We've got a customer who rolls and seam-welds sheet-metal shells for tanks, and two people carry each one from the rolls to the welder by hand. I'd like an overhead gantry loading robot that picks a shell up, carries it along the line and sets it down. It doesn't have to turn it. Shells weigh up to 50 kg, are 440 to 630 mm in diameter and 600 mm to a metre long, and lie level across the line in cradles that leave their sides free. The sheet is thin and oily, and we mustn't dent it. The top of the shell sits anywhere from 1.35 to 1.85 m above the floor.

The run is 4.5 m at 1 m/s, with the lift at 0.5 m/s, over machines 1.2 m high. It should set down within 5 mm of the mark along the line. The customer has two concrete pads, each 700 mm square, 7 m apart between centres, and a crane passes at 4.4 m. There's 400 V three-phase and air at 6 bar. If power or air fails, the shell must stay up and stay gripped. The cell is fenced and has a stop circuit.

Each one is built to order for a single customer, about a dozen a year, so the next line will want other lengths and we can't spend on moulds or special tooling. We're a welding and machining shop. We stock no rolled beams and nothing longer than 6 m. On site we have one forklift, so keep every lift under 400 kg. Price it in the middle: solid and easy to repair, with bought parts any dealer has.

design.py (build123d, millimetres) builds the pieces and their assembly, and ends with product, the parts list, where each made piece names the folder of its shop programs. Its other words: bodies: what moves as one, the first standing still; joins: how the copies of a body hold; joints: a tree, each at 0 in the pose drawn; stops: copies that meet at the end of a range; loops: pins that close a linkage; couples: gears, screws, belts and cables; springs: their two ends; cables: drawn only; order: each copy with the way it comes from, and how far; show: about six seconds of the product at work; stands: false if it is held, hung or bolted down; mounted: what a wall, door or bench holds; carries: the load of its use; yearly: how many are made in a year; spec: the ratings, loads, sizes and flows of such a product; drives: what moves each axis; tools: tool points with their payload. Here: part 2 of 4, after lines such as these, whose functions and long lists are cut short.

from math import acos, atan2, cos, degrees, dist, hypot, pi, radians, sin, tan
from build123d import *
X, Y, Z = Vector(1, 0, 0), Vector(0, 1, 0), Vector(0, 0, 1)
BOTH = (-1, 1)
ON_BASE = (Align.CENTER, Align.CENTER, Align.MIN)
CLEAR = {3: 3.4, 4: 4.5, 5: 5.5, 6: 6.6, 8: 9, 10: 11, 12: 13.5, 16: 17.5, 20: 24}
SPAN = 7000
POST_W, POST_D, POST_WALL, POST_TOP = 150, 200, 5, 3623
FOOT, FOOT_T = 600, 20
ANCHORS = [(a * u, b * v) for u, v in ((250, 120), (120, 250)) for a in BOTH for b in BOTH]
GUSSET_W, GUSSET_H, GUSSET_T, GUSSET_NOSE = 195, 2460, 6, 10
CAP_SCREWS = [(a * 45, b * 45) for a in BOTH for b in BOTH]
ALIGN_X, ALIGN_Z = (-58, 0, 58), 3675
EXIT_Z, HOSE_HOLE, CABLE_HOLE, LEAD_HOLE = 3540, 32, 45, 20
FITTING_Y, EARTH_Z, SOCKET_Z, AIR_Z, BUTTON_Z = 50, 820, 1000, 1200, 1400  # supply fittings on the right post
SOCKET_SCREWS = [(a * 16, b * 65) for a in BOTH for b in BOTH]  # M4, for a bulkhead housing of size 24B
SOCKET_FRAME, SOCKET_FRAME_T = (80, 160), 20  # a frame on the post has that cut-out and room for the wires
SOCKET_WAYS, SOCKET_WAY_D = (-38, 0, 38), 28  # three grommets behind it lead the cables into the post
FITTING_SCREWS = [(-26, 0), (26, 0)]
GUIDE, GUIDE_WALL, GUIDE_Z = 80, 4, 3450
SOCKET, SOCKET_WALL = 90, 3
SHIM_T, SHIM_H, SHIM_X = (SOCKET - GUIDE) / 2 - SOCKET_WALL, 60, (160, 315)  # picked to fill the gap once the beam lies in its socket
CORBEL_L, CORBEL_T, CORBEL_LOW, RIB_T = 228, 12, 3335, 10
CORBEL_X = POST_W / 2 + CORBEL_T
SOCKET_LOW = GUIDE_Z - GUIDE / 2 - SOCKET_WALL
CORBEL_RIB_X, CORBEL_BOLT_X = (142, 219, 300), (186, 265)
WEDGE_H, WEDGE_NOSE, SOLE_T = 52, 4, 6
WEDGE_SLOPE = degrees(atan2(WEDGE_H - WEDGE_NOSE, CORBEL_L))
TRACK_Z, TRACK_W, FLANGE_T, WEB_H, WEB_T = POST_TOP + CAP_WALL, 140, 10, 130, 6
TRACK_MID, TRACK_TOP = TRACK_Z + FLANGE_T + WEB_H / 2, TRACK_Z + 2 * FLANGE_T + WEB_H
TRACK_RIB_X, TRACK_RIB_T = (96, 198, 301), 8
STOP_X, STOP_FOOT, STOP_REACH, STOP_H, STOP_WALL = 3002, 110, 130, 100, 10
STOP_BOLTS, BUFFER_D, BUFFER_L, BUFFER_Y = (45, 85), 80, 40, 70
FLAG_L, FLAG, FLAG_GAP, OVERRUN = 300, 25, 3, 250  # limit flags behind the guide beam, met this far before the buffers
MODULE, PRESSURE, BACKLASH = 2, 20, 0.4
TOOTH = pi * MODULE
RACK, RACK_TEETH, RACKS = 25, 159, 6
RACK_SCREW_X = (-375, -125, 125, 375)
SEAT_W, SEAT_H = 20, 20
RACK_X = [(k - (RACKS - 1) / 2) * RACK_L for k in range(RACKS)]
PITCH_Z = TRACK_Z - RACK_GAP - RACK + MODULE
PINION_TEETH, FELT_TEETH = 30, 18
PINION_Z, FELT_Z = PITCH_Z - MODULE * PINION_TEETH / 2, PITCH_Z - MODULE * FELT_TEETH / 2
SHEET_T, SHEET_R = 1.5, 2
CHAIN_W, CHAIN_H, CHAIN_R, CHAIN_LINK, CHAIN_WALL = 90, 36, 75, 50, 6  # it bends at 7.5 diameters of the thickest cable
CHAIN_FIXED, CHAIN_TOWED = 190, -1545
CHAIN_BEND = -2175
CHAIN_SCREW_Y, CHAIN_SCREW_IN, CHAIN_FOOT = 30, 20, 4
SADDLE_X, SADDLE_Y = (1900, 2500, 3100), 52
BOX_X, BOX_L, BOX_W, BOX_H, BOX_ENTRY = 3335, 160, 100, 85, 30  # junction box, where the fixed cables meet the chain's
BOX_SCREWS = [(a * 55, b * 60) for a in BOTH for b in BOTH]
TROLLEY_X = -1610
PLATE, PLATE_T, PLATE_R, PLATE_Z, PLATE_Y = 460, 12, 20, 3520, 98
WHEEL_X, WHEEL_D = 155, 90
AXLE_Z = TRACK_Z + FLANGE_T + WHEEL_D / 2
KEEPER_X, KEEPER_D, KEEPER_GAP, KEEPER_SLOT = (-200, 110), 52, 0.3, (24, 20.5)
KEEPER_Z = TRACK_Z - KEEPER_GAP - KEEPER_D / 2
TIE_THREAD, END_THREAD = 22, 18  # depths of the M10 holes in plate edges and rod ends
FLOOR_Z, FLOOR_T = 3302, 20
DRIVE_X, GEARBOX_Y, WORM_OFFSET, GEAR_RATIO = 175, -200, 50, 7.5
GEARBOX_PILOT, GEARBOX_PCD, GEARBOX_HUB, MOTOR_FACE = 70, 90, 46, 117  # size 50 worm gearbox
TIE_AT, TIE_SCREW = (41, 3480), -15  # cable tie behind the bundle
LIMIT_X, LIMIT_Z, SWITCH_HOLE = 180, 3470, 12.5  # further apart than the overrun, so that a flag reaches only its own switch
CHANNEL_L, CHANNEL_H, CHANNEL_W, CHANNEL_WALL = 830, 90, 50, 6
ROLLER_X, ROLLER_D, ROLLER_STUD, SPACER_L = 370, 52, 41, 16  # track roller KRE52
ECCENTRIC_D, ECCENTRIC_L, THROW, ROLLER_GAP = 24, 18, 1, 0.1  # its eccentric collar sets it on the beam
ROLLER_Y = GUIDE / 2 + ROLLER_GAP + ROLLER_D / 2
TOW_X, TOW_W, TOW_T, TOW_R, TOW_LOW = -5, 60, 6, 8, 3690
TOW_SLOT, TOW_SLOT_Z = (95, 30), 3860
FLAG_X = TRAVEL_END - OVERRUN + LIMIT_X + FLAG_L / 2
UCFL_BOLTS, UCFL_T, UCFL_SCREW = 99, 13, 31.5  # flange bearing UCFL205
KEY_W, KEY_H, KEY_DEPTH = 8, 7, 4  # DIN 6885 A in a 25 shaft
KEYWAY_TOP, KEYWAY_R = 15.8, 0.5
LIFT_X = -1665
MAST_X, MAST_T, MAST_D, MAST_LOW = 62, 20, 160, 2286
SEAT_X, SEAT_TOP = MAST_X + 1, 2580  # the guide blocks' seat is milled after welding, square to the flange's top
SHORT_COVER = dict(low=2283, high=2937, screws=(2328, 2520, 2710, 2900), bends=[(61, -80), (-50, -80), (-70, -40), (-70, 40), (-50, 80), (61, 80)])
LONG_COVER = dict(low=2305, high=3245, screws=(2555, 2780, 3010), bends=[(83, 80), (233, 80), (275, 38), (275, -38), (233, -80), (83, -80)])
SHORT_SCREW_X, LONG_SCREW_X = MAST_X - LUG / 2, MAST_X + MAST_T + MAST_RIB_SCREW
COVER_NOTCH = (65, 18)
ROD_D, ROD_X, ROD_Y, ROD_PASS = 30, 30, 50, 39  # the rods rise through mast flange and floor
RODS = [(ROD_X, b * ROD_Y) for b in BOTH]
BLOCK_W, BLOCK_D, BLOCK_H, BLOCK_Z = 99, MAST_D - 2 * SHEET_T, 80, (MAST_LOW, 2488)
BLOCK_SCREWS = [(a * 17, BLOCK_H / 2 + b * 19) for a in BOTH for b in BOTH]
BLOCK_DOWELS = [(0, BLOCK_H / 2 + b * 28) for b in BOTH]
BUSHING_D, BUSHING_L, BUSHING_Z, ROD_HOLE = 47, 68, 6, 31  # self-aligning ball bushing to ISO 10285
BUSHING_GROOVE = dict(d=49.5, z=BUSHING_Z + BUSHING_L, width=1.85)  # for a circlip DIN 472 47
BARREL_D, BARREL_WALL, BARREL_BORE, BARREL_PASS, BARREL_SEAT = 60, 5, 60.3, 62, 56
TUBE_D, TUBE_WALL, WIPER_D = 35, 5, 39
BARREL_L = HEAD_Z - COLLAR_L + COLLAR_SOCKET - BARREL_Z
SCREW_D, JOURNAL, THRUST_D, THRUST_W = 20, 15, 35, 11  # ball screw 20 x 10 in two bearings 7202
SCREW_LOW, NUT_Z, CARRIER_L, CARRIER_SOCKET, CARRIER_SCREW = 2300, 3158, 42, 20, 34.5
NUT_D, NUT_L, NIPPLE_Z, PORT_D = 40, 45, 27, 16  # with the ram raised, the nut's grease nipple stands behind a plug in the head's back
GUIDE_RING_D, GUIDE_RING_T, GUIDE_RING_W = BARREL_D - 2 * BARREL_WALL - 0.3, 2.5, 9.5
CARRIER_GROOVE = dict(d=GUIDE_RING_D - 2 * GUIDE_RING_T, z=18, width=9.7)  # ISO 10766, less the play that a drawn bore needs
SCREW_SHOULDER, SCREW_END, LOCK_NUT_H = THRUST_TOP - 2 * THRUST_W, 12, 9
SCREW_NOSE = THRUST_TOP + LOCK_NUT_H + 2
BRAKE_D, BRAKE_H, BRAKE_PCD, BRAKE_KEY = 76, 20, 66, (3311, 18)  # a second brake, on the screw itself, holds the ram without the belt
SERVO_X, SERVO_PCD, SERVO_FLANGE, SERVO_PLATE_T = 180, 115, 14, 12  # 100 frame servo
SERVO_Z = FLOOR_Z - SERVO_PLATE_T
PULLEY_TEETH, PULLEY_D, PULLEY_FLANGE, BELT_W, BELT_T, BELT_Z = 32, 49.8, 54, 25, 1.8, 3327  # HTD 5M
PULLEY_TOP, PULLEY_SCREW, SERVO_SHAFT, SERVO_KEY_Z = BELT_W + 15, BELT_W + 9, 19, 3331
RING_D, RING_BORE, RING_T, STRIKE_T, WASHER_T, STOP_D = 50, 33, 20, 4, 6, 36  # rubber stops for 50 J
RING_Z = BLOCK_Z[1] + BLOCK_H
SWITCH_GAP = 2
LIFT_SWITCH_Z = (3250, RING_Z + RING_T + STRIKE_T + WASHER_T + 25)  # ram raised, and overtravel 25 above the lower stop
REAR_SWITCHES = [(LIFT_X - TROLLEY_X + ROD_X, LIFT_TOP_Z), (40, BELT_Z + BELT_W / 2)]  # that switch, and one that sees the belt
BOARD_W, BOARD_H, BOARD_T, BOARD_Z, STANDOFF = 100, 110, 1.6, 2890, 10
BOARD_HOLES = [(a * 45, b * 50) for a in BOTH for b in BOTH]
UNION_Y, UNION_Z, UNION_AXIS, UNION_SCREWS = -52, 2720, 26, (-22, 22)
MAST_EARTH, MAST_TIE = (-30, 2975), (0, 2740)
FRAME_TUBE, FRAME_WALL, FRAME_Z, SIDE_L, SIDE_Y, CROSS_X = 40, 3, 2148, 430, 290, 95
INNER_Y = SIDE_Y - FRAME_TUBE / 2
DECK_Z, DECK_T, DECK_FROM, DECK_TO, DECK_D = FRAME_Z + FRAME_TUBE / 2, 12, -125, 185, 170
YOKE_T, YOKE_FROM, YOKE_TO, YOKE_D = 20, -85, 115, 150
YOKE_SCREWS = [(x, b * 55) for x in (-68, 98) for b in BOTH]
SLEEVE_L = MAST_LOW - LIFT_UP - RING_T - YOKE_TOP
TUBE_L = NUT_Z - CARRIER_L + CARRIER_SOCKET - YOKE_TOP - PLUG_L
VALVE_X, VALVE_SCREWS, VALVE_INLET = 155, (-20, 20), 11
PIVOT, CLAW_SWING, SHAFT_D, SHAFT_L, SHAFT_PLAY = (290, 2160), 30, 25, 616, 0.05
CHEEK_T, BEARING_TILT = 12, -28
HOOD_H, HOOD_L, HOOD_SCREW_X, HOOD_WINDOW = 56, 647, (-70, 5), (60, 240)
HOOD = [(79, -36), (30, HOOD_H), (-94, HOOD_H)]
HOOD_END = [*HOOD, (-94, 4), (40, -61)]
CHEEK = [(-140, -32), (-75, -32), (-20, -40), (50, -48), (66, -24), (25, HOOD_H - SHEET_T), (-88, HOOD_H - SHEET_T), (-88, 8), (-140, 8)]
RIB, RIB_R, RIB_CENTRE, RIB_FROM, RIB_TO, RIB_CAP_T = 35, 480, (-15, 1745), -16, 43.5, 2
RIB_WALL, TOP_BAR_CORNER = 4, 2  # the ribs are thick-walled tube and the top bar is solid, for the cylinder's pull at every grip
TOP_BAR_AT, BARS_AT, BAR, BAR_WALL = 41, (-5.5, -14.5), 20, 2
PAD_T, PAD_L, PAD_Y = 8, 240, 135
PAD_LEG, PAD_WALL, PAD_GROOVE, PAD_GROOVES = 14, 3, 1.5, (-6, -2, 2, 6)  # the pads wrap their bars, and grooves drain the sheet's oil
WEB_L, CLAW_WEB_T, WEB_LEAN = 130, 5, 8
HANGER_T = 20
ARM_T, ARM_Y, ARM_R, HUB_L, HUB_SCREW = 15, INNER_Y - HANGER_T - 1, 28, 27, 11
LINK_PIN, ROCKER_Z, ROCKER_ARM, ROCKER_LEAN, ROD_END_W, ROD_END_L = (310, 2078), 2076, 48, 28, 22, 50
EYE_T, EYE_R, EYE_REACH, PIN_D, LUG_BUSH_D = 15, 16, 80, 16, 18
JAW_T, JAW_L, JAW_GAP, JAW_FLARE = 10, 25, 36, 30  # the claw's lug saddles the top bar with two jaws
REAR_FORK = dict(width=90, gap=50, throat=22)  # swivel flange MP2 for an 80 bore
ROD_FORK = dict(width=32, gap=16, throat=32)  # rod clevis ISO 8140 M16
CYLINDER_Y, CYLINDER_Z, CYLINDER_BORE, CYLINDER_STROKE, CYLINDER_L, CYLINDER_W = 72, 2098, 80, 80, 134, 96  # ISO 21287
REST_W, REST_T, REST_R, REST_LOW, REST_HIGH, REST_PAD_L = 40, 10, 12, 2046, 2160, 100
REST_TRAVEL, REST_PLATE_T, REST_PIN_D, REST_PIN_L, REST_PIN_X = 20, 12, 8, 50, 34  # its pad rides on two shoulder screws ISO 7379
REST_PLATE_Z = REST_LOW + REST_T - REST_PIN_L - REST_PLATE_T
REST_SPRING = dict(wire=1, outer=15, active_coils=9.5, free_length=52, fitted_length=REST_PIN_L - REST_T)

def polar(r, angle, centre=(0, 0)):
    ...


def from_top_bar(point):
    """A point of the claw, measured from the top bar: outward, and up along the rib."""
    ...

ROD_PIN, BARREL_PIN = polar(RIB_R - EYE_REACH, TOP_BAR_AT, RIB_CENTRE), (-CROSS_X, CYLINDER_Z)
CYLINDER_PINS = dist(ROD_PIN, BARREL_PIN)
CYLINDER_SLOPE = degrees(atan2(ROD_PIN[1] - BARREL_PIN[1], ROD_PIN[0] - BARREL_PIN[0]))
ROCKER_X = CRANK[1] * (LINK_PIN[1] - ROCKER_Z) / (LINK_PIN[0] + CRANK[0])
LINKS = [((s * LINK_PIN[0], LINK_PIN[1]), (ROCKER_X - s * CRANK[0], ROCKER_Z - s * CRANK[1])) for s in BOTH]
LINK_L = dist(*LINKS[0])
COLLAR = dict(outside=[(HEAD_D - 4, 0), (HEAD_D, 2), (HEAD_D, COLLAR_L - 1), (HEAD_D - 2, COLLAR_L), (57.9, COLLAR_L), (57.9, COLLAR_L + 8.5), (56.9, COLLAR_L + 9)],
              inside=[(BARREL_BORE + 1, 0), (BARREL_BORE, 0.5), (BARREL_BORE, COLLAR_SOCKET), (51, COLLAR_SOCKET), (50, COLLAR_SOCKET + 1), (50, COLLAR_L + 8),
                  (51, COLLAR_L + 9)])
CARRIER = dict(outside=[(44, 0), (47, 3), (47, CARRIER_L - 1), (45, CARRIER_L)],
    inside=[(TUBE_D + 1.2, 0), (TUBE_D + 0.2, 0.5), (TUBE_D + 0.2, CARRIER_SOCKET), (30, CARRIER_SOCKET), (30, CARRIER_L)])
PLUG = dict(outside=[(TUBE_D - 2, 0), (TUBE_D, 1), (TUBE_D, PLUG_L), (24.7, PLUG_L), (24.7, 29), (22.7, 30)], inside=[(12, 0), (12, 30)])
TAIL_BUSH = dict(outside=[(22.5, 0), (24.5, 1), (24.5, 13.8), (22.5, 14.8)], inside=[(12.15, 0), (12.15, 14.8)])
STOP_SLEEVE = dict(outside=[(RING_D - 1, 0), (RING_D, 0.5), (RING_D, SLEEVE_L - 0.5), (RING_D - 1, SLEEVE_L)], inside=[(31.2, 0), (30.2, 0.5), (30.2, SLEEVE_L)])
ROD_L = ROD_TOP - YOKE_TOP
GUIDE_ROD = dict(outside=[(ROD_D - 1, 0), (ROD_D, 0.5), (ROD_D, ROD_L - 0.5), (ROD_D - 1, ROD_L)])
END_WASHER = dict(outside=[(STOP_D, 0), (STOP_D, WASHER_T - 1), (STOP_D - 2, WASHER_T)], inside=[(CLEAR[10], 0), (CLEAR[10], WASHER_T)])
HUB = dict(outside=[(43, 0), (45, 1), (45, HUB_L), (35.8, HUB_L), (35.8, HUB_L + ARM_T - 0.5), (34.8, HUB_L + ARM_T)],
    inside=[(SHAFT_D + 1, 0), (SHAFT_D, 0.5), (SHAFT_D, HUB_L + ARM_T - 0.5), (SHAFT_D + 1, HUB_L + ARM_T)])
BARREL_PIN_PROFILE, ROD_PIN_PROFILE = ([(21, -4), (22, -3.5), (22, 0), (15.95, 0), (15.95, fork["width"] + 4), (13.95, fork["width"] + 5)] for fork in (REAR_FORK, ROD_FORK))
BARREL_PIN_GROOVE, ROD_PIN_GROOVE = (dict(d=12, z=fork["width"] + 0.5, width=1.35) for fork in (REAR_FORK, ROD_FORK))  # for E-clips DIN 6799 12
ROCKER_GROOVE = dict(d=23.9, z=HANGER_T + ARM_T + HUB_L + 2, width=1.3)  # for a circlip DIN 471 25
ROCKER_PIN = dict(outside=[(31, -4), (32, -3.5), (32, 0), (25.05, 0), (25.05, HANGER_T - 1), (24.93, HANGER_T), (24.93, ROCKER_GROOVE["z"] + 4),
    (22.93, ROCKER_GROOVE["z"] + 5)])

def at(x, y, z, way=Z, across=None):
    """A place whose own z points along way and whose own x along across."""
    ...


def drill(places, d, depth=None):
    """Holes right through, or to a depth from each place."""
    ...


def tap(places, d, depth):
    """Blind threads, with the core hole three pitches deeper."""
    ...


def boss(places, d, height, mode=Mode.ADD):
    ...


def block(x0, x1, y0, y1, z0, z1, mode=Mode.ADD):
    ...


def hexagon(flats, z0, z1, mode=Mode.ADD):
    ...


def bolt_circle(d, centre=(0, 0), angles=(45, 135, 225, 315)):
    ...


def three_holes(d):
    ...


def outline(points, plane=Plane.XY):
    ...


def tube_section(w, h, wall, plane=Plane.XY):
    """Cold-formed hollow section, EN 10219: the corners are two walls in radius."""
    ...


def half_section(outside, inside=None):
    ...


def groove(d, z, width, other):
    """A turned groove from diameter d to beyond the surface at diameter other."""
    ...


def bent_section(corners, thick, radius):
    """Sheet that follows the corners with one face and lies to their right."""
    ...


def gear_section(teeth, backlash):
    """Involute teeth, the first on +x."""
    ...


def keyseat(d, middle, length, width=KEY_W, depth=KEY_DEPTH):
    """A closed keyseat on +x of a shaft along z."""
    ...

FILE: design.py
def make_barrel_collar():
    with BuildPart() as collar:
        revolve(half_section(**COLLAR), Axis.Z)
    return collar.part


def make_lift_barrel():
    with BuildPart() as barrel:
        with BuildSketch():
            Circle(BARREL_D / 2)
            Circle(BARREL_D / 2 - BARREL_WALL, mode=Mode.SUBTRACT)
        extrude(amount=BARREL_L)
    return barrel.part


def guide_block(seat, cover_screw):
    """Two ball bushings between shoulders and circlips, and room of that depth for the barrel. The ram's stop rings bear on the face z = 0."""
    with BuildPart() as guide:
        block(SEAT_X - BLOCK_W, SEAT_X, -BLOCK_D / 2, BLOCK_D / 2, 0, BLOCK_H)
        drill(RODS, ROD_HOLE)
        drill([at(x, y, BLOCK_H) for x, y in RODS], BUSHING_D, BLOCK_H - BUSHING_Z)
        boss([(x, y, BUSHING_GROOVE["z"]) for x, y in RODS], BUSHING_GROOVE["d"], BUSHING_GROOVE["width"], Mode.SUBTRACT)
        drill([(0, 0)], WIPER_D)
        drill([at(0, 0, BLOCK_H)], BARREL_PASS, seat)
        tap([at(SEAT_X, y, z, X) for y, z in BLOCK_SCREWS], 8, 19)
        drill([at(SEAT_X, y, z, X) for y, z in BLOCK_DOWELS], 8, 12)
        tap([at(SHORT_SCREW_X, b * BLOCK_D / 2, cover_screw, Y * b) for b in BOTH], 5, 11)
    return guide.part


def make_upper_guide_block():
    return guide_block(BLOCK_H, RING_Z - SHORT_COVER["screws"][1])


def make_lower_guide_block():
    return guide_block(BARREL_SEAT, SHORT_COVER["screws"][0] - MAST_LOW)


def make_guide_rod():
    with BuildPart() as rod:
        revolve(half_section(**GUIDE_ROD), Axis.Z)
        tap([at(0, 0, 0, -Z)], 12, 24)
        tap([at(0, 0, ROD_L)], 10, END_THREAD)
    return rod.part


def make_stop_sleeve():
    with BuildPart() as sleeve:
        revolve(half_section(**STOP_SLEEVE), Axis.Z)
        drill([at(RING_D / 2, 0, SLEEVE_L / 2, X)], 6, 12)
    return sleeve.part


def make_stop_ring():
    with BuildPart() as ring:
        with BuildSketch():
            Circle(RING_D / 2)
            Circle(RING_BORE / 2, mode=Mode.SUBTRACT)
        extrude(amount=RING_T)
    return ring.part


def make_end_washer():
    with BuildPart() as washer:
        revolve(half_section(**END_WASHER), Axis.Z)
    return washer.part


def make_push_tube():
    with BuildPart() as tube:
        with BuildSketch():
            Circle(TUBE_D / 2)
            Circle(TUBE_D / 2 - TUBE_WALL, mode=Mode.SUBTRACT)
        extrude(amount=TUBE_L)
    return tube.part


def make_nut_carrier():
    with BuildPart() as carrier:
        revolve(half_section(**CARRIER), Axis.Z)
        groove(**CARRIER_GROOVE, other=GUIDE_RING_D)
        drill([at(23.5, 0, CARRIER_SCREW, X)], 6, 12)  # a set screw locks the ball nut's thread
    return carrier.part


def make_tube_plug():
    with BuildPart() as plug:
        revolve(half_section(**PLUG), Axis.Z)
    return plug.part


def make_tail_bush():
    """Steadies the ball screw's free end inside the push tube."""
    with BuildPart() as bush:
        revolve(half_section(**TAIL_BUSH), Axis.Z)
    return bush.part


def make_yoke():
    with BuildPart() as yoke:
        with BuildSketch():
            with Locations(((YOKE_FROM + YOKE_TO) / 2, 0)):
                RectangleRounded(YOKE_TO - YOKE_FROM, YOKE_D, 15)
        extrude(amount=YOKE_T)
        drill([(0, 0), *RODS], CLEAR[12])
        drill(YOKE_SCREWS, CLEAR[10])
    return yoke.part


def make_short_cover():
    low, high, screws, bends = SHORT_COVER.values()
    with BuildPart() as cover:
        extrude(bent_section(bends, SHEET_T, SHEET_R), high - low, dir=Z)
        drill([at(SHORT_SCREW_X, 0, z - low, Y) for z in screws], CLEAR[5])
    return cover.part


def make_long_cover():
    low, high, screws, bends = LONG_COVER.values()
    with BuildPart() as cover:
        extrude(bent_section(bends, SHEET_T, SHEET_R), high - low, dir=Z)
        drill([at(LONG_SCREW_X, 0, z - low, Y) for z in screws], CLEAR[5])
        block(MAST_X, bends[0][0] + COVER_NOTCH[0], -MAST_D, MAST_D, high - low - COVER_NOTCH[1], high - low, Mode.SUBTRACT)  # the cables enter here
    return cover.part


def make_distribution_board():
    with BuildPart() as board:
        with BuildSketch():
            Rectangle(BOARD_W, BOARD_H)
        extrude(amount=BOARD_T)
        drill(BOARD_HOLES, 3.2)
    return board.part


# ---------------------------------------------------------------- Gripper

def make_side_tube():
    with BuildPart() as tube:
        extrude(tube_section(FRAME_TUBE, FRAME_TUBE, FRAME_WALL), SIDE_L / 2, both=True)
    return tube.part


def make_cross_tube():
    with BuildPart() as tube:
        extrude(tube_section(FRAME_TUBE, FRAME_TUBE, FRAME_WALL), INNER_Y, both=True)
        drill([at(0, -FRAME_TUBE / 2, INNER_Y / 2, -Y)], 5, FRAME_WALL)  # vent
    return tube.part


def make_head_deck():
    with BuildPart() as deck:
        with BuildSketch():
            with Locations(((DECK_FROM + DECK_TO) / 2, 0)):
                RectangleRounded(DECK_TO - DECK_FROM, DECK_D, 12)
            with Locations((12, 0)):
                RectangleRounded(80, 130, 20, mode=Mode.SUBTRACT)  # clears the ram's screws
        extrude(amount=DECK_T)
        drill(YOKE_SCREWS, 10)
        drill([(VALVE_X, y) for y in VALVE_SCREWS], 4)
    return deck.part


def make_bearing_cheek():
    with BuildPart() as cheek:
        extrude(outline(CHEEK), CHEEK_T)
        drill([(0, 0)], SHAFT_D + 5)
        drill([polar(s * UCFL_BOLTS / 2, BEARING_TILT) for s in BOTH], 12)
        tap([at(x, HOOD_H - SHEET_T, CHEEK_T / 2, Y) for x in HOOD_SCREW_X], 5, 11)
    return cheek.part


def eye(height, hole):
    """A lug for a clevis pin: the pin on the origin, the foot at y = height."""
    with BuildPart() as lug:
        with BuildSketch():
            Circle(EYE_R)
            Rectangle(2 * EYE_R, height, align=(Align.CENTER, Align.MIN))
        extrude(amount=EYE_T)
        drill([(0, 0)], hole)
    return lug.part


def make_cylinder_hanger():
    return eye(FRAME_Z - FRAME_TUBE / 2 - CYLINDER_Z, PIN_D)


def make_claw_lug():
    """An eye whose foot is welded to three faces of the top bar."""
    foot, inner, outer = EYE_REACH - RIB / 2, JAW_GAP / 2, JAW_GAP / 2 + JAW_T
    half = [(EYE_R, foot - JAW_FLARE), (outer, foot - JAW_T), (outer, foot + JAW_L), (inner, foot + JAW_L), (inner, foot)]
    with BuildPart() as lug:
        add(eye(foot, LUG_BUSH_D))
        extrude(outline(half + [(-x, y) for x, y in half[::-1]]), EYE_T)
    return lug.part


def make_rocker_hanger():
    low, high = FRAME_Z - FRAME_TUBE / 2 - ROCKER_Z, FRAME_Z + FRAME_TUBE / 2 - ROCKER_Z
    with BuildPart() as hanger:
        with BuildSketch():
            Circle(24)
            Polygon(polar(24, 200), polar(24, -20), (48, low), (48, high - 6), (-48, high - 6), (-48, low), align=None)
            Polygon((0, 24), (20, low), (-20, low), align=None, mode=Mode.SUBTRACT)
        extrude(amount=HANGER_T)
        drill([(0, 0)], SHAFT_D)
    return hanger.part


def make_rocker():
    with BuildPart() as rocker:
        with BuildSketch():
            SlotCenterToCenter(2 * ROCKER_ARM, 30)
            Circle(ARM_R)
        extrude(amount=ARM_T)
        drill([(0, 0)], 36)
        drill([(s * ROCKER_ARM, 0) for s in BOTH], 12)
    return rocker.part


def make_rocker_pin():
    with BuildPart() as pin:
        revolve(half_section(**ROCKER_PIN), Axis.Z)
        groove(**ROCKER_GROOVE, other=27)
    return pin.part


REST_X = CROSS_X - FRAME_TUBE / 2
REST = [(REST_X, REST_HIGH - REST_LOW), (REST_X, 0), (-REST_X, 0), (-REST_X, REST_HIGH - REST_LOW)]


def make_shell_rest():
    """Carries the sprung pad that lies on top of the shell."""
    with BuildPart() as rest:
        extrude(bent_section(REST, REST_T, REST_R), REST_W, dir=Z)
        drill([at(0, 0, REST_W / 2, Y)], SWITCH_HOLE + 1.5)  # the part sensor rises through it
        drill([at(s * REST_PIN_X, 0, REST_W / 2, Y) for s in BOTH], REST_PIN_D + 0.2)
    return rest.part


def make_rest_plate():
    with BuildPart() as plate:
        with BuildSketch():
            RectangleRounded(REST_PAD_L, REST_W, 4)
        extrude(amount=REST_PLATE_T)
        drill([(0, 0)], SWITCH_HOLE)
        drill([(s * REST_PIN_X, 0) for s in BOTH], 6)
    return plate.part


def make_rest_spring():
    with BuildPart() as spring:
        with BuildSketch():
            Circle(REST_SPRING["outer"] / 2)
            Circle(REST_SPRING["outer"] / 2 - REST_SPRING["wire"], mode=Mode.SUBTRACT)
        extrude(amount=REST_SPRING["fitted_length"])
    return spring.part


def make_rest_pad():
    with BuildPart() as pad:
        with BuildSketch():
            RectangleRounded(REST_PAD_L, REST_W, 4)
            Circle(12, mode=Mode.SUBTRACT)
        extrude(amount=PAD_T)
    return pad.part


def make_hood():
    skirt = (Vector(HOOD[1]) - Vector(HOOD[0])).normalized()
    with BuildPart() as hood:
        extrude(bent_section(HOOD[::-1], SHEET_T, SHEET_R), HOOD_L, dir=Z)
        drill([at(x, HOOD_H, HOOD_L / 2 + b * (INNER_Y - CHEEK_T / 2), Y) for x in HOOD_SCREW_X for b in BOTH], CLEAR[5], SHEET_T)
        with BuildSketch(Plane((Vector(HOOD[0]) + Vector(HOOD[1])) / 2 + Z * HOOD_L / 2, x_dir=skirt, z_dir=skirt.cross(Z))):
            RectangleRounded(*HOOD_WINDOW, 10)
        extrude(amount=2 * SHEET_T, both=True, mode=Mode.SUBTRACT)
    return hood.part


def make_hood_end():
    with BuildPart() as end:
        with BuildSketch() as sketch:
            add(outline(HOOD_END))
            fillet(sketch.vertices(), SHEET_R + SHEET_T)
        extrude(amount=SHEET_T)
    return end.part


def make_claw_rib():
    """Square tube rolled about z, from +x on."""
    with BuildPart() as rib:
        revolve(tube_section(RIB, RIB, RIB_WALL, Plane((RIB_R, 0, 0), x_dir=X, z_dir=Y)), Axis.Z, RIB_TO - RIB_FROM)
    return rib.part


def make_rib_cap():
    with BuildPart() as cap:
        with BuildSketch():
            RectangleRounded(RIB - 1, RIB - 1, 2 * RIB_WALL)
            Circle(2, mode=Mode.SUBTRACT)  # vent
        extrude(amount=RIB_CAP_T)
    return cap.part


def make_top_bar():
    with BuildPart() as bar:
        with BuildSketch():
            RectangleRounded(RIB, RIB, TOP_BAR_CORNER)  # hot-rolled square bar, EN 10059
        extrude(amount=INNER_Y, both=True)
    return bar.part


def make_claw_bar():
    with BuildPart() as bar:
        extrude(tube_section(BAR, BAR, BAR_WALL), INNER_Y, both=True)
        drill([at(BAR / 2, 0, 0, X)], 5, BAR_WALL)  # vent
    return bar.part


def pad_section():
    """A ribbed channel whose floor, y = 0, lies on the bar; its fillets back the bar's round corners."""
    inner, outer, corner = BAR / 2, BAR / 2 + PAD_WALL, 2.3
    ribs = [(x + u * PAD_GROOVE / 2, PAD_T - v * PAD_GROOVE) for x in PAD_GROOVES if x > 0 for u, v in ((-1, 0), (-1, 1), (1, 1), (1, 0))]
    half = [*ribs, (inner, PAD_T), (outer, PAD_T - PAD_WALL), (outer, -PAD_LEG), (inner, -PAD_LEG), (inner, -corner), (inner - corner, 0)]
    return half + [(-x, y) for x, y in half[::-1]]


def make_claw_pad():
    with BuildPart() as pad:
        extrude(outline(pad_section()), PAD_L / 2, both=True)
    return pad.part


def make_claw_web():
    with BuildPart() as web:
        extrude(outline([(0, 0), (WEB_L, 0), (WEB_L, 8), (8, WEB_L), (0, WEB_L)]), CLAW_WEB_T)
    return web.part


def make_claw_arm():
    """Saddles the top bar, whose middle is the origin, and reaches up to the pivot."""
    pivot, half = from_top_bar(PIVOT), RIB / 2
    with BuildPart() as arm:
        with BuildSketch():
            Polygon((half, half), polar(ARM_R, -15, pivot), polar(ARM_R, 150, pivot), (-half - 18, 40), (-half - 18, -12), (-half, -12), (-half, half), align=None)
            with Locations(pivot):
                Circle(ARM_R)
        extrude(amount=ARM_T)
        drill([pivot], 36)
        drill([from_top_bar(LINK_PIN)], 12)
    return arm.part


def make_claw_hub():
    with BuildPart() as hub:
        revolve(half_section(**HUB), Axis.Z)
        drill([at(22.5, 0, HUB_SCREW, X)], 8, 15)
    return hub.part


def make_claw_shaft():
    with BuildPart() as shaft:
        Cylinder((SHAFT_D - SHAFT_PLAY) / 2, SHAFT_L)
        chamfer(shaft.edges().filter_by(GeomType.CIRCLE), 1)
    return shaft.part


def clevis_pin(profile, clip_groove):
    with BuildPart() as pin:
        revolve(half_section(profile), Axis.Z)
        groove(**clip_groove, other=18)
    return pin.part


def make_barrel_pin():
    return clevis_pin(BARREL_PIN_PROFILE, BARREL_PIN_GROOVE)


def make_rod_pin():
    return clevis_pin(ROD_PIN_PROFILE, ROD_PIN_GROOVE)


# ---------------------------------------------------------------- Bought parts

CAP_HEAD = {3: (5.5, 2.5), 4: (7, 3), 5: (8.5, 4), 6: (10, 5), 8: (13, 6), 10: (16, 8), 12: (18, 10)}  # head, key
FLATS = {8: 13, 10: 16, 12: 18, 16: 24, 20: 30}


def turned(*steps, bore=0):
    """A round part from (diameter, from, to) along z."""
    with BuildPart() as part:
        for d, z0, z1 in steps:
            boss([(0, 0, z0)], d, z1 - z0)
        if bore:
            boss([(0, 0, -5000)], bore, 10000, Mode.SUBTRACT)
    return part.part


def cap_screw(d, length):
    head, key = CAP_HEAD[d]
    with BuildPart() as screw:
        add(turned((d, -length, 0), (head, 0, d)))
        hexagon(key, 0.45 * d, d, Mode.SUBTRACT)
    return screw.part


def button_screw(length):
    with BuildPart() as screw:
        revolve(half_section([(5, -length), (5, 0), (9.5, 0), (9.5, 0.4), (7.6, 1.8), (3.8, 2.75)]), Axis.Z)
        hexagon(3, 1, 2.75, Mode.SUBTRACT)
    return screw.part


def hex_bolt(d, length):
    with BuildPart() as bolt:
        boss([(0, 0, -length)], d, length)
        hexagon(FLATS[d], 0, {10: 6.4, 12: 7.5}[d])
    return bolt.part


def nut(d, height):
    with BuildPart() as part:
        hexagon(FLATS[d], 0, height)
        drill([(0, 0)], d)
    return part.part


def lock_nut(d):
    body, height = {8: (6.8, 9.2), 10: (8.4, 11.4), 12: (10.8, 14.4), 16: (14.8, 19.6)}[d]
    with BuildPart() as part:
        add(nut(d, body))
        add(turned((0.9 * FLATS[d], body, height), bore=d))
    return part.part


def set_screw(d, length):
    with BuildPart() as screw:
        boss([(0, 0, -length)], d, length)
        hexagon(d / 2, -0.39 * length, 0, Mode.SUBTRACT)
    return screw.part


def anchor():
    with BuildPart() as stud:
        add(turned((20, -FOOT_T, 32), (37, 0, 3)))
        hexagon(FLATS[20], 3, 21)
    return stud.part


def parallel_key(width, height, length):
    with BuildPart() as key:
        with BuildSketch(Plane((0, 0, 0), x_dir=Z, z_dir=X)):
            SlotOverall(length, width)
        extrude(amount=height)
    return key.part


def clip(outside, inside, thick, gap):
    with BuildPart() as ring:
        add(turned((outside, 0, thick), bore=inside))
        block(0, outside, -gap / 2, gap / 2, 0, thick, Mode.SUBTRACT)
    return ring.part


def grommet(hole):
    lip = -POST_WALL - 3
    with BuildPart() as ring:
        outside = [(hole - 2, lip), (hole * 1.1, -POST_WALL), (hole, -POST_WALL), (hole, 0), (hole + 6, 0), (hole + 6, 2)]
        revolve(half_section(outside, [(hole - 6, lip), (hole - 6, 2)]), Axis.Z)
    return ring.part


def slot_grommet():
    length, width = TOW_SLOT
    with BuildPart() as ring:
        for more, z0, z1 in ((3, -TOW_T - 2, -TOW_T), (0, -TOW_T, 0), (6, 0, 2)):
            with BuildSketch(Plane.XY.offset(z0)):
                SlotOverall(length + more, width + more)
                SlotOverall(length - 4, width - 4, mode=Mode.SUBTRACT)
            extrude(amount=z1 - z0)
    return ring.part


def roller_stud():
    """Its eccentric collar is on z, and stands at half throw."""
    with BuildPart() as stud:
        with Locations((0, THROW)):
            add(turned((20, -ROLLER_STUD, 0), (32, 0, 1), (30, 1, 25), (36, 25, 26)))
        boss([(0, 0, -ECCENTRIC_L)], ECCENTRIC_D - 0.03, ECCENTRIC_L)
    return stud.part


def flange_bearing():
    with BuildPart() as housing:
        with BuildSketch():
            Circle(34)
            with GridLocations(UCFL_BOLTS, 0, 2, 1):
                Circle(15.5)
            Polygon(*[(a * x, a * b * y) for a in BOTH for x, y, b in ((55, 14.3, -1), (55, 14.3, 1), (13, 31.4, 1), (-13, 31.4, 1))], align=None)
        extrude(amount=UCFL_T)
        boss([(0, 0)], 64, 27)
        drill([(0, 0)], 34.1)
        drill([(s * UCFL_BOLTS / 2, 0) for s in BOTH], 16)
    return housing.part


def bearing_insert():
    with BuildPart() as ring:
        add(turned((34, 2, 36), bore=SHAFT_D))
        drill([at(0, 17, UCFL_SCREW, Y)], 6, 8)
    return ring.part


def gearbox():
    """The output axis is z, with the mounting flange at its low end; the worm stands along y."""
    flange = GEARBOX_Y + PLATE_Y + PLATE_T
    worm = lambda y: at(-WORM_OFFSET, y, 0, Y)
    with BuildPart() as case:
        with BuildSketch():
            with Locations((-10, 4)):
                RectangleRounded(136, 122, 16)
        extrude(amount=40, both=True)
        with Locations((-10, 4, 40)):
            with GridLocations(104, 90, 2, 2):
                Cylinder(9, 10, mode=Mode.SUBTRACT)
        add(turned((GEARBOX_PILOT - 0.05, flange - 5, flange), (80, flange, -40), (84, 40, 44)))
        with BuildSketch(Plane.XY.offset(flange)):
            RectangleRounded(110, 110, 14)
        extrude(amount=14)
        with Locations((0, 0, 44)):
            with PolarLocations(34, 4, 45):
                Cylinder(5, 4, align=ON_BASE)  # the output cover's bolts
            with PolarLocations(31, 4):
                Box(22, 4, 3, align=ON_BASE)  # its ribs
        with Locations(worm(60)):
            Cylinder(28, 26, align=ON_BASE)
        fillet(case.edges().sort_by(Axis.Y)[-1], 16)  # the worm's domed cap
        boss([worm(-MOTOR_FACE)], 72, 76)
        boss([worm(-MOTOR_FACE)], 140, 10)
        drill([(0, 0)], 40.1)
        boss([(0, 0, -14)], 78, 28, Mode.SUBTRACT)
        boss([worm(-MOTOR_FACE)], 23.1, MOTOR_FACE + 56, Mode.SUBTRACT)
        drill([at(x, y, flange, -Z) for x, y in bolt_circle(GEARBOX_PCD)], 8, 14)
    return case.part


def worm_wheel():
    with BuildPart() as wheel:
        add(turned((40, -GEARBOX_HUB, GEARBOX_HUB), (76, -13, 13), bore=SHAFT_D))
        block(0, KEYWAY_TOP, -KEY_W / 2, KEY_W / 2, -GEARBOX_HUB, GEARBOX_HUB, Mode.SUBTRACT)
    return wheel.part


def travel_motor():
    """Frame 71: finned stator, terminal box, and a cowl over brake, encoder and fan."""
    with BuildPart() as motor:
        revolve(half_section([(104, -250), (134, -236), (134, -165), (112, -165), (112, -26), (100, -12), (140, -10), (140, 0)]), Axis.Z)
        with Locations((0, 0, -97)):
            with PolarLocations(60, 24):
                Box(14, 3, 136)
        block(-104, -50, -40, 40, -150, -66)
        block(-22, 22, -68, -55, -125, -45)  # rating plate
        boss([(-86, y, -66) for y in (-18, 18)], 20, 12)
        boss([(0, 0, -150)], 61, 110, Mode.SUBTRACT)
        boss([(0, 0, -200)], 17.1, 200, Mode.SUBTRACT)
        with Locations((0, 0, -250)):
            with PolarLocations(32, 12):
                Box(26, 6, 6, mode=Mode.SUBTRACT)
    return motor.part


def servo():
    with BuildPart() as motor:
        with BuildSketch() as sketch:
            Rectangle(100, 100)
            chamfer(sketch.vertices(), 29)
        extrude(amount=-200)
        with BuildSketch():
            RectangleRounded(100, 100, 6)
        extrude(amount=-SERVO_FLANGE)
        boss([(0, 0)], 95, 3)
        boss([(x, 0, -222) for x in (-20, 20)], 26, 22)  # power and encoder plugs
        boss([(0, 0, -130)], 51, 100, Mode.SUBTRACT)
        boss([(0, 0, -160)], 19.1, 170, Mode.SUBTRACT)
        drill(bolt_circle(SERVO_PCD), CLEAR[8], SERVO_FLANGE)
    return motor.part

def servo_rotor():
    with BuildPart() as rotor:
        add(turned((SERVO_SHAFT, -159, 55), (50, -129, -31)))
        keyseat(SERVO_SHAFT, SERVO_KEY_Z - SERVO_Z, 22, 6, 3.5)
    return rotor.part


def pulley(bore, key):
    """One edge of the belt runs at z = 0; the hub and its set screw lie beyond the other."""
    with BuildPart() as wheel:
        with BuildSketch(Plane.XY.offset(-1)):
            Circle(PULLEY_D / 2)
            with PolarLocations(PULLEY_D / 2 - 0.5, PULLEY_TEETH):
                Circle(1.6, mode=Mode.SUBTRACT)
        extrude(amount=BELT_W + 2)
        add(turned((bore + 13, -3, PULLEY_TOP), (PULLEY_FLANGE, -3, -1), (PULLEY_FLANGE, BELT_W + 1, BELT_W + 3)))
        drill([(0, 0)], bore)
        block(0, bore / 2 + key / 2 - 0.2, -key / 2, key / 2, -3, PULLEY_TOP, Mode.SUBTRACT)
        drill([at(-bore / 2 - 6.5, 0, PULLEY_SCREW, -X)], 6, 10)
    return wheel.part


def belt():
    with BuildPart() as band:
        with BuildSketch():
            with Locations((SERVO_X / 2, 0)):
                SlotCenterToCenter(SERVO_X, PULLEY_D + 2 * BELT_T)
                SlotCenterToCenter(SERVO_X, PULLEY_D, mode=Mode.SUBTRACT)
        extrude(amount=BELT_W)
    return band.part


def ball_screw():
    """Its shoulder under the thrust bearings is z = 0."""
    low, nose, top = (z - SCREW_SHOULDER for z in (SCREW_LOW, SCREW_NOSE, BELT_Z + PULLEY_TOP))
    with BuildPart() as screw:
        add(turned((SCREW_END, low - 4, low + 15), (SCREW_D, low + 15, 0), (JOURNAL, 0, nose), (SCREW_END, nose, top)))
        groove(10, low - 1.3, 1.25, 14)  # for an E-clip DIN 6799 10
        keyseat(SCREW_END, top - 18, 25, 4, 2.5)
        keyseat(SCREW_END, BRAKE_KEY[0] - SCREW_SHOULDER, BRAKE_KEY[1], 4, 2.5)
    return screw.part


def ball_nut():
    with BuildPart() as part:
        add(turned((30, -15, 0), (NUT_D, 0, NUT_L), bore=SCREW_D + 0.1))
        drill([at(0, NUT_D / 2, NIPPLE_Z, Y)], 6, 7)
    return part.part


def guide_ring():
    d, bore, w = GUIDE_RING_D, CARRIER_GROOVE["d"], GUIDE_RING_W
    with BuildPart() as ring:
        revolve(half_section([(d - 1.6, 0), (d, 0.8), (d, w - 0.8), (d - 1.6, w)], [(bore, 0), (bore, w)]), Axis.Z)
        block(0, d, -1.5, 1.5, 0, w, Mode.SUBTRACT)
    return ring.part


def screw_brake():
    """Friction plate, armature and magnet; springs clamp the disc between the first two."""
    with BuildPart() as brake:
        add(turned((BRAKE_D, 0, BRAKE_H), bore=23))
        boss([(0, 0, 2)], 58, 4.2, Mode.SUBTRACT)
        drill(three_holes(BRAKE_PCD), CLEAR[4])
    return brake.part


def brake_disc():
    """Its hub fills the screw's end from shoulder to pulley."""
    low, high = SCREW_NOSE - FLOOR_Z, BELT_Z - 3 - FLOOR_Z
    with BuildPart() as disc:
        add(turned((22, low, high), (57, 2.1, 6.1), bore=SCREW_END))
        block(0, SCREW_END / 2 + 1.8, -2, 2, low, high, Mode.SUBTRACT)
    return disc.part


def shoulder_screw():
    """Its shoulder stands on z = 0."""
    with BuildPart() as screw:
        add(turned((6, -11, 0), (REST_PIN_D - 0.02, 0, REST_PIN_L), (13, REST_PIN_L, REST_PIN_L + 5.5)))
        hexagon(4, REST_PIN_L + 2.2, REST_PIN_L + 5.5, Mode.SUBTRACT)
    return screw.part


def felt_pinion():
    with BuildPart() as gear:
        extrude(gear_section(FELT_TEETH, BACKLASH), 12, both=True)
        drill([(0, 0)], 12.1)
    return gear.part


FELT_END = PLATE_Y + PLATE_T + 10


def felt_axle():
    with BuildPart() as axle:
        add(turned((16, -14.5, -12.2), (12, -12.2, 12.2), (20, 12.2, PLATE_Y), (16, PLATE_Y, FELT_END)))
        drill([at(0, 0, FELT_END)], 10, 10)
    return axle.part


def cable_chain(towed):
    """Its bend starts at the origin."""
    lower, upper, half = CHAIN_FIXED - CHAIN_BEND, CHAIN_TOWED - CHAIN_BEND, CHAIN_H / 2
    links = [Location((x, 0)) for x in range(CHAIN_LINK // 2, lower - CHAIN_LINK, CHAIN_LINK)]
    links += [Location((x, 2 * CHAIN_R)) for x in range(CHAIN_LINK // 2, upper - CHAIN_LINK, CHAIN_LINK)]
    links += [Location(polar(CHAIN_R, a, (0, CHAIN_R)), a + 90) for a in range(108, 270, 36)]
    with BuildPart() as chain:
        with BuildSketch() as cheek:
            with Locations((0, CHAIN_R)):
                Circle(CHAIN_R + half)
                Circle(CHAIN_R - half, mode=Mode.SUBTRACT)
                Rectangle(4 * CHAIN_R, 4 * CHAIN_R, align=(Align.MIN, Align.CENTER), mode=Mode.SUBTRACT)
            for y, length in ((0, lower), (2 * CHAIN_R, upper)):
                with Locations((0, y)):
                    Rectangle(length, CHAIN_H, align=(Align.MIN, Align.CENTER))
            with Locations(*links):
                Circle(6, mode=Mode.SUBTRACT)
        extrude(amount=CHAIN_W / 2, both=True)
        block(-2 * CHAIN_R, lower, -CHAIN_H, 3 * CHAIN_R, CHAIN_WALL - CHAIN_W / 2, CHAIN_W / 2 - CHAIN_WALL, Mode.SUBTRACT)
        with Locations(*links):
            with GridLocations(0, CHAIN_H - 5, 1, 2):
                Box(22, 3, CHAIN_W - CHAIN_WALL)
        for x, y in ((lower, -half), (upper, 2 * CHAIN_R - half)):
            block(x - 2 * CHAIN_SCREW_IN, x, y, y + CHAIN_FOOT, -CHAIN_W / 2, CHAIN_W / 2)
            drill([at(x - CHAIN_SCREW_IN, y + CHAIN_FOOT, b * CHAIN_SCREW_Y, Y) for b in BOTH], CLEAR[6], CHAIN_FOOT)
        split(bisect_by=Plane((0, half + (1.2 if towed else 0.2), 0), z_dir=Y), keep=Keep.TOP if towed else Keep.BOTTOM)
    return chain.part


def cable_saddle():
    with BuildPart() as saddle:
        block(-10, 10, -SADDLE_Y - 8, SADDLE_Y + 8, 0, 2)
        block(-10, 10, -42, 42, 0, 14)
        block(-10, 10, -40, 40, 0, 12, Mode.SUBTRACT)
        drill([(0, b * SADDLE_Y) for b in BOTH], CLEAR[5])
    return saddle.part


def junction_box():
    with BuildPart() as box:
        with BuildSketch():
            RectangleRounded(BOX_L, BOX_W, 5)
        extrude(amount=BOX_H)
        with BuildSketch(Plane.XY.offset(BOX_H - 15)):  # the lid's skirt
            RectangleRounded(BOX_L + 3, BOX_W + 3, 6)
        extrude(amount=15)
        with Locations(*BOX_SCREWS):
            Box(20, 20, 2, align=ON_BASE)
        drill(BOX_SCREWS, CLEAR[5])
        block(2 - BOX_L / 2, BOX_L / 2 - 2, 2 - BOX_W / 2, BOX_W / 2 - 2, 2, BOX_H - 2, Mode.SUBTRACT)
        block(-BOX_L, BOX_L, -30, 40, BOX_ENTRY - 6, BOX_ENTRY + 6, Mode.SUBTRACT)  # clamping cable entries
    return box.part


def cable_tie(width, height):
    """A tie on a screw mount; the cables run along y, 14 above the mount's foot."""
    low, high = 14 - height / 2, 14 + height / 2
    with BuildPart() as tie:
        block(-8, 8, TIE_SCREW - 7, 6, 0, 3)
        block(-4, 4, -4, 4, 0, low)
        block(-width / 2 - 1.5, width / 2 + 1.5, -4, 4, low - 1.5, high + 1.5)
        block(-width / 2, width / 2, -4, 4, low, high, Mode.SUBTRACT)
        drill([(0, TIE_SCREW)], CLEAR[5])
    return tie.part


def earth_lug():
    with BuildPart() as lug:
        boss([(0, 0)], 10, 1)
        block(-3, 3, 0, 10, 0, 1)
        boss([at(0, 8, 3, Y)], 6, 12)
        drill([(0, 0)], 5.3)
    return lug.part


def fitting(w, h, screws, body, screw=5):
    """A housing on a mounting flange, open toward the post."""
    with BuildPart() as case:
        block(-w / 2, w / 2, -h / 2, h / 2, 0, 3)
        with BuildSketch():
            RectangleRounded(*body[:2], 5)
        extrude(amount=body[2])
        block(3 - body[0] / 2, body[0] / 2 - 3, 3 - body[1] / 2, body[1] / 2 - 3, 0, 18, Mode.SUBTRACT)
        drill(screws, CLEAR[screw])
    return case.part


def air_unit():
    with BuildPart() as unit:
        add(fitting(66, 50, FITTING_SCREWS, (34, 50, 56)))
        boss([at(0, 25, 36, Y)], 32, 80)  # bowl
        boss([at(0, -25, 36, -Y)], 28, 40)  # regulator knob
        boss([(0, 0, 56)], 34, 18)  # gauge
        block(-62, -17, -44, -10, 26, 56)  # safety dump valve
        block(-56, -28, -76, -44, 28, 54)  # its solenoid
        boss([at(-50, -10, 41, Y)], 16, 32)  # its silencer
    return unit.part


def fork(x, back, width, gap, throat):
    """A clevis round a pin at x, its root at x = back."""
    way = 1 if back > x else -1
    with BuildPart() as clevis:
        boss([(x, 0, -width / 2)], 2 * EYE_R, width)
        block(*sorted((x, back)), -EYE_R, EYE_R, -width / 2, width / 2)
        block(*sorted((x - way * 2 * EYE_R, x + way * throat)), -2 * EYE_R, 2 * EYE_R, -gap / 2, gap / 2, Mode.SUBTRACT)
        drill([(x, 0)], PIN_D)
    return clevis.part


CYLINDER_BACK, PISTON_L = 36, 30
CYLINDER_PORTS = (CYLINDER_BACK + 8, CYLINDER_BACK + CYLINDER_L - 8)
PISTON_X = CYLINDER_BACK + 12 + CYLINDER_STROKE
REED_X = [PISTON_X + PISTON_L / 2 - x for x in (CYLINDER_STROKE, 0)]


def cylinder_barrel():
    """Along x from its rear pin, whose axis is z."""
    with BuildPart() as barrel:
        for x, length, w in ((REAR_FORK["throat"], CYLINDER_L, CYLINDER_W - 3), (CYLINDER_BACK, CYLINDER_L, CYLINDER_W)):
            with BuildSketch(Plane.YZ.offset(x)):
                RectangleRounded(w, w, 10)
            extrude(amount=length)
        add(fork(0, CYLINDER_BACK, **REAR_FORK))
        drill([at(x, 0, -CYLINDER_W / 2, -Z) for x in REED_X], 3, 5)  # the switches slide and clamp in a T-slot
        boss([at(x, 0, -CYLINDER_W / 2, -Z) for x in CYLINDER_PORTS], 13, 16)  # G1/8 flow controls
        boss([at(PISTON_X - CYLINDER_STROKE, 0, 0, X)], CYLINDER_BORE, CYLINDER_STROKE + PISTON_L, Mode.SUBTRACT)
        boss([at(PISTON_X, 0, 0, X)], 20.1, CYLINDER_L, Mode.SUBTRACT)
    return barrel.part


def piston_rod():
    with BuildPart() as rod:
        boss([at(PISTON_X, 0, 0, X)], CYLINDER_BORE - 0.1, PISTON_L)
        boss([at(PISTON_X, 0, 0, X)], 20, CYLINDER_PINS - 64 - PISTON_X)
        add(fork(CYLINDER_PINS, CYLINDER_PINS - 64, **ROD_FORK))
    return rod.part


def reed_switch():
    with BuildPart() as switch:
        Box(24, 8, 6, align=ON_BASE)
        drill([(0, 0)], CLEAR[3])
    return switch.part


def valve():
    with BuildPart() as body:
        block(-22, 22, -34, 34, 0, 32)
        block(-14, 14, -62, 62, 2, 28)  # solenoids
        boss([(VALVE_INLET, 0, 32)], 15, 20)  # a gland grips the spiral cable
        drill([(0, y) for y in VALVE_SCREWS], CLEAR[4])
    return body.part


def hose_union():
    with BuildPart() as union:
        block(-9, 9, -29, 29, 0, 3)
        block(-8, 8, -15, 15, 0, UNION_AXIS)
        boss([at(0, -15, UNION_AXIS, Y)], 16, 30)
        drill([at(0, 0, UNION_AXIS, Y)], 8)
        drill([(0, v) for v in UNION_SCREWS], CLEAR[5])
    return union.part


def rod_end():
    with BuildPart() as end:
        boss([(0, 0, -6)], 32, 12)
        boss([at(14, 0, 0, X)], 19, ROD_END_L - 14)
        Sphere(11.15, mode=Mode.SUBTRACT)
        drill([at(ROD_END_L, 0, 0, X)], 12, 22)
    return end.part


def rod_end_ball():
    with BuildPart() as ball:
        Sphere(11.1)
        Box(30, 30, 16, mode=Mode.INTERSECT)
        add(turned((15.4, -ROD_END_W / 2, ROD_END_W / 2)))
        drill([(0, 0)], 12)
    return ball.part


def standoff():
    with BuildPart() as post:
        hexagon(5.5, 0, STANDOFF)
        boss([(0, 0, -6)], 3, 6)
        drill([at(0, 0, STANDOFF)], 3, 7)
    return post.part


# ---------------------------------------------------------------- Where each copy stands

ENDS = [Pos(-SPAN / 2, 0, 0), Pos(SPAN / 2, 0, 0) * Rot(0, 0, 180)]
HALVES = [Rot(0, 0, 180), Location()]
TROLLEY, LIFT = Pos(TROLLEY_X, 0, 0), Pos(LIFT_X, 0, 0)
CLAWS = [LIFT * half for half in HALVES]
FLIP = Rot(180, 0, 0)
OUTER_Y, FLOOR_TOP = PLATE_Y + PLATE_T, FLOOR_Z + FLOOR_T


def each(frames, *places):
    return [frame * place for frame in frames for place in places]


def up(frames, *heights):
    return each(frames, *(Pos(0, 0, z) for z in heights))


def meshed(x, z, teeth):
    """A gear on an axis along y, turned so that a tooth stands in a gap of the rack."""
    off = round(x / TOOTH) * TOOTH - x
    return at(x, 0, z, Y) * Rot(0, 0, degrees(off / (MODULE * teeth / 2)) - 90)


def upright(point, y, angle=0):
    """A flat piece in the plane of the claws, from y toward the front, turned by angle."""
    return at(point[0], y, point[1], -Y) * Rot(0, 0, angle)


def on_rib(angle, r=RIB_R, y=0):
    return upright(polar(r, angle, RIB_CENTRE), y, angle)


def on_post(y, z):
    return ENDS[1] * at(-POST_W / 2, y, z, -X)


def on_mast(y, z):
    return LIFT * at(MAST_X + MAST_T, y, z, X)


def shifted(frame, points, z=0):
    return [frame * Pos(x, y, z) for x, y in points]


SOCKET_AT, BUTTON_AT, AIR_AT = on_post(FITTING_Y, SOCKET_Z) * Pos(0, 0, SOCKET_FRAME_T), on_post(FITTING_Y, BUTTON_Z), on_post(-FITTING_Y, AIR_Z)
STOPS = [at(s * STOP_X, b * WEB_T / 2, TRACK_MID, Z * s * b, X * s) for s in BOTH for b in BOTH]
BUFFERS = [at(s * STOP_X, b * BUFFER_Y, TRACK_MID, X * -s) for s in BOTH for b in BOTH]
STOP_BOLTS_AT = [at(s * (STOP_X + x), -WEB_T / 2 - STOP_WALL, TRACK_MID, -Y) for s in BOTH for x in STOP_BOLTS]
CORBEL_BOLTS = [at(s * (SPAN / 2 - x), -SOCKET / 2, GUIDE_Z, -Y) for s in BOTH for x in CORBEL_BOLT_X]
AXLES = [TROLLEY * at(s * WHEEL_X, b * PLATE_Y, AXLE_Z, Y * -b) for b in BOTH for s in BOTH]
KEEPERS = [TROLLEY * at(x, b * PLATE_Y, KEEPER_Z, Y * -b) for b in BOTH[::-1] for x in KEEPER_X]
ROLLERS = [TROLLEY * at(s * ROLLER_X, b * ROLLER_Y, FLOOR_TOP + CHANNEL_H, Z, Y * -b) for b in BOTH for s in BOTH]
ROLLER_AXES = each(ROLLERS, Pos(0, THROW, 0))
DRIVE, FELT = meshed(TROLLEY_X + DRIVE_X, PINION_Z, PINION_TEETH), meshed(TROLLEY_X, FELT_Z, FELT_TEETH)
GEARBOX = TROLLEY * at(DRIVE_X, GEARBOX_Y, PINION_Z, -Y)
MOTOR = TROLLEY * Pos(DRIVE_X - WORM_OFFSET, GEARBOX_Y, PINION_Z - MOTOR_FACE)
SERVO, BOARD = LIFT * Pos(SERVO_X, 0, SERVO_Z), on_mast(0, BOARD_Z)
GEARBOX_SCREWS = shifted(TROLLEY * at(DRIVE_X, -PLATE_Y, PINION_Z, Y), bolt_circle(GEARBOX_PCD))
PULLEYS = [LIFT * Pos(0, 0, BELT_Z), LIFT * Pos(SERVO_X, 0, BELT_Z + BELT_W) * FLIP]
EARTHS = [on_post(FITTING_Y, EARTH_Z) * Rot(0, 0, 180), on_mast(*MAST_EARTH)]
TIES = [TROLLEY * at(TIE_AT[0], -OUTER_Y, TIE_AT[1], -Y), on_mast(*MAST_TIE)]
ROD_AXES = shifted(LIFT, RODS)
BRAKE, REST_PLATE = LIFT * Pos(0, 0, FLOOR_Z), LIFT * Pos(0, 0, REST_PLATE_Z)
REST_PINS = shifted(REST_PLATE, [(s * REST_PIN_X, 0) for s in BOTH], REST_PLATE_T)
BUSHINGS = each([LIFT * Pos(0, 0, BLOCK_Z[0]), LIFT * Pos(0, 0, RING_Z) * FLIP], *(Pos(x, y, 0) for x, y in RODS))
SENSORS = [*(TROLLEY * at(s * LIMIT_X, GUIDE / 2 + FLAG + FLAG_GAP, LIMIT_Z, Y) for s in BOTH),
    *(LIFT * at(ROD_X + STOP_D / 2 + SWITCH_GAP, ROD_Y, z, X) for z in LIFT_SWITCH_Z), REST_PLATE * Pos(0, 0, SWITCH_GAP - PAD_T),
    *(TROLLEY * at(x, ROD_Y + STOP_D / 2 + SWITCH_GAP, z, Y) for x, z in REAR_SWITCHES)]
SENSOR_NUTS = [*(TROLLEY * at(s * LIMIT_X, OUTER_Y, LIMIT_Z, Y) for s in BOTH), *(on_mast(ROD_Y, z) for z in LIFT_SWITCH_Z), REST_PLATE * Pos(0, 0, REST_PLATE_T),
    *(TROLLEY * at(x, OUTER_Y, z, Y) for x, z in REAR_SWITCHES)]
COVER_SCREWS = [(x, b, z) for x, cover in ((SHORT_SCREW_X, SHORT_COVER), (LONG_SCREW_X, LONG_COVER)) for b in BOTH for z in cover["screws"]]
PIVOT_BEARINGS = each(CLAWS, *(at(PIVOT[0], b * INNER_Y, PIVOT[1], Y * b) * Rot(0, 0, -b * BEARING_TILT + 90 * (b + 1)) for b in BOTH))
FLANGE_BEARINGS = [TROLLEY * at(DRIVE_X, OUTER_Y, PINION_Z, Y, Z), *PIVOT_BEARINGS]
BEARING_BOLTS = each(FLANGE_BEARINGS, *(Pos(s * UCFL_BOLTS / 2, 0, UCFL_T) for s in BOTH))
HUBS = each(CLAWS, *(at(PIVOT[0], b * (ARM_Y - ARM_T - HUB_L), PIVOT[1], Y * b, Z) for b in BOTH))
CYLINDERS = each(CLAWS, upright(BARREL_PIN, CYLINDER_Y, CYLINDER_SLOPE))
BARREL_PINS, ROD_PINS = (each(CYLINDERS, Pos(x, 0, -fork["width"] / 2)) for x, fork in ((0, REAR_FORK), (CYLINDER_PINS, ROD_FORK)))
REEDS = each(CYLINDERS[:1], *(at(x, 0, -CYLINDER_W / 2, -Z) for x in REED_X))
LINK_Y = ARM_T - ARM_Y
LINK_AT = [LIFT * upright(a, LINK_Y + ROD_END_W / 2, degrees(atan2(b[1] - a[1], b[0] - a[0]))) for a, b in LINKS]
ROD_ENDS = each(LINK_AT, Location(), Pos(LINK_L, 0, 0) * Rot(0, 0, 180))
LINK_ROD_L = 225
ROCKER_HUB = LIFT * at(ROCKER_X, LINK_Y + HUB_L, ROCKER_Z, -Y, Z)

PLACES = {
    # posts and corbels
    "Foot plate": ENDS,
    "Anchor": each(ENDS, *(Pos(x, y, FOOT_T) for x, y in ANCHORS)),
    "Post": up(ENDS[:1], FOOT_T),
    "Supply post": up(ENDS[1:], FOOT_T),
    "Post gusset": each(ENDS, *(Rot(0, 0, 90 * k) * at((POST_D if k % 2 else POST_W) / 2, GUSSET_T / 2, FOOT_T, -Y) for k in range(4))),
    "Post cap": up(ENDS, POST_TOP),
    "Corbel back": each(ENDS, at(POST_W / 2, 0, CORBEL_LOW, X)),
    "Beam socket": each(ENDS, Pos(CORBEL_X, 0, SOCKET_LOW + SOCKET / 2)),
    "Lower shelf": each(ENDS, Pos(CORBEL_X, 0, SOCKET_LOW - CORBEL_T)),
    "Upper shelf": each(ENDS, Pos(CORBEL_X, 0, SOCKET_LOW + SOCKET)),
    "Corbel rib": each(ENDS, *(at(x, b * (POST_D + SOCKET) / 4, SOCKET_LOW + SOCKET / 2, X) for b in BOTH for x in CORBEL_RIB_X)),
    "Corbel wedge": each(ENDS, *(at(CORBEL_X, b * (POST_D / 2 - RIB_T) + RIB_T / 2, SOCKET_LOW - CORBEL_T, -Y) for b in BOTH)),
    "Corbel sole": each(ENDS, Pos(CORBEL_X, 0, SOCKET_LOW - CORBEL_T - WEDGE_H) * Rot(0, -WEDGE_SLOPE, 0) * Pos(0, 0, -SOLE_T)),
    "Socket frame": up([SOCKET_AT], -SOCKET_FRAME_T),
    "Supply socket": [SOCKET_AT],
    "Stop box": [BUTTON_AT],
    "Stop button": [BUTTON_AT],
    "Air unit": [AIR_AT],
    "Socket screw": shifted(SOCKET_AT, SOCKET_SCREWS, 3),
    "Fitting screw": shifted(BUTTON_AT, FITTING_SCREWS, 3) + shifted(AIR_AT, FITTING_SCREWS, 3),
    "Earth lug": EARTHS,
    "Earth screw": up(EARTHS, 1),
    "Hose grommet": [at(SPAN / 2, -POST_D / 2, EXIT_Z, -Y)],
    "Cable grommet": [at(SPAN / 2, POST_D / 2, EXIT_Z, Y)],
    "Lead grommet": [BUTTON_AT, AIR_AT],
    "Socket grommet": [on_post(FITTING_Y, SOCKET_Z + v) for v in SOCKET_WAYS],
    # beams
    "Guide beam": up(HALVES, GUIDE_Z),
    "Beam sleeve": up(CORBEL_BOLTS, -SOCKET / 2),
    "Beam shim": each(ENDS, at(0, -GUIDE / 2, GUIDE_Z, -Y), at(0, GUIDE / 2 + SHIM_T, GUIDE_Z, -Y)),
    "Beam bolt": CORBEL_BOLTS,
    "Beam nut": each(CORBEL_BOLTS, Pos(0, 0, -SOCKET) * FLIP),
    "Lower flange": [Pos(0, 0, TRACK_Z)],
    "Lower flange end": up(ENDS, TRACK_Z),
    "Track web": up(HALVES, TRACK_MID),
    "Upper flange": [Pos(0, 0, TRACK_TOP - FLANGE_T)],
    "Upper flange end": up(ENDS, TRACK_TOP - FLANGE_T),
    "Track rib": each(ENDS, *(at(x + TRACK_RIB_T * (1 - b) / 2, b * WEB_T / 2, TRACK_MID, X * b, Y * b) for b in BOTH for x in TRACK_RIB_X)),
    "Rack seat": [Pos(0, (RACK + SEAT_W) / 2, TRACK_Z - SEAT_H / 2)],
    "Limit flag": [Pos(s * FLAG_X, (GUIDE + FLAG) / 2, LIMIT_Z) for s in BOTH],
    "Rack": [Pos(x, 0, PITCH_Z) * FLIP for x in RACK_X],
    "Rack screw": [at(middle + x, -RACK / 2, TRACK_Z - SEAT_H / 2, -Y) for middle in RACK_X for x in RACK_SCREW_X],
    "Track screw": each(ENDS, *(Pos(x, y, TRACK_Z + FLANGE_T) for x, y in CAP_SCREWS)),
    "Align bolt": [at(s * SPAN / 2 + x, b * (WEB_T / 2 + 100), ALIGN_Z, Y * b) for b in BOTH for s in BOTH for x in ALIGN_X],
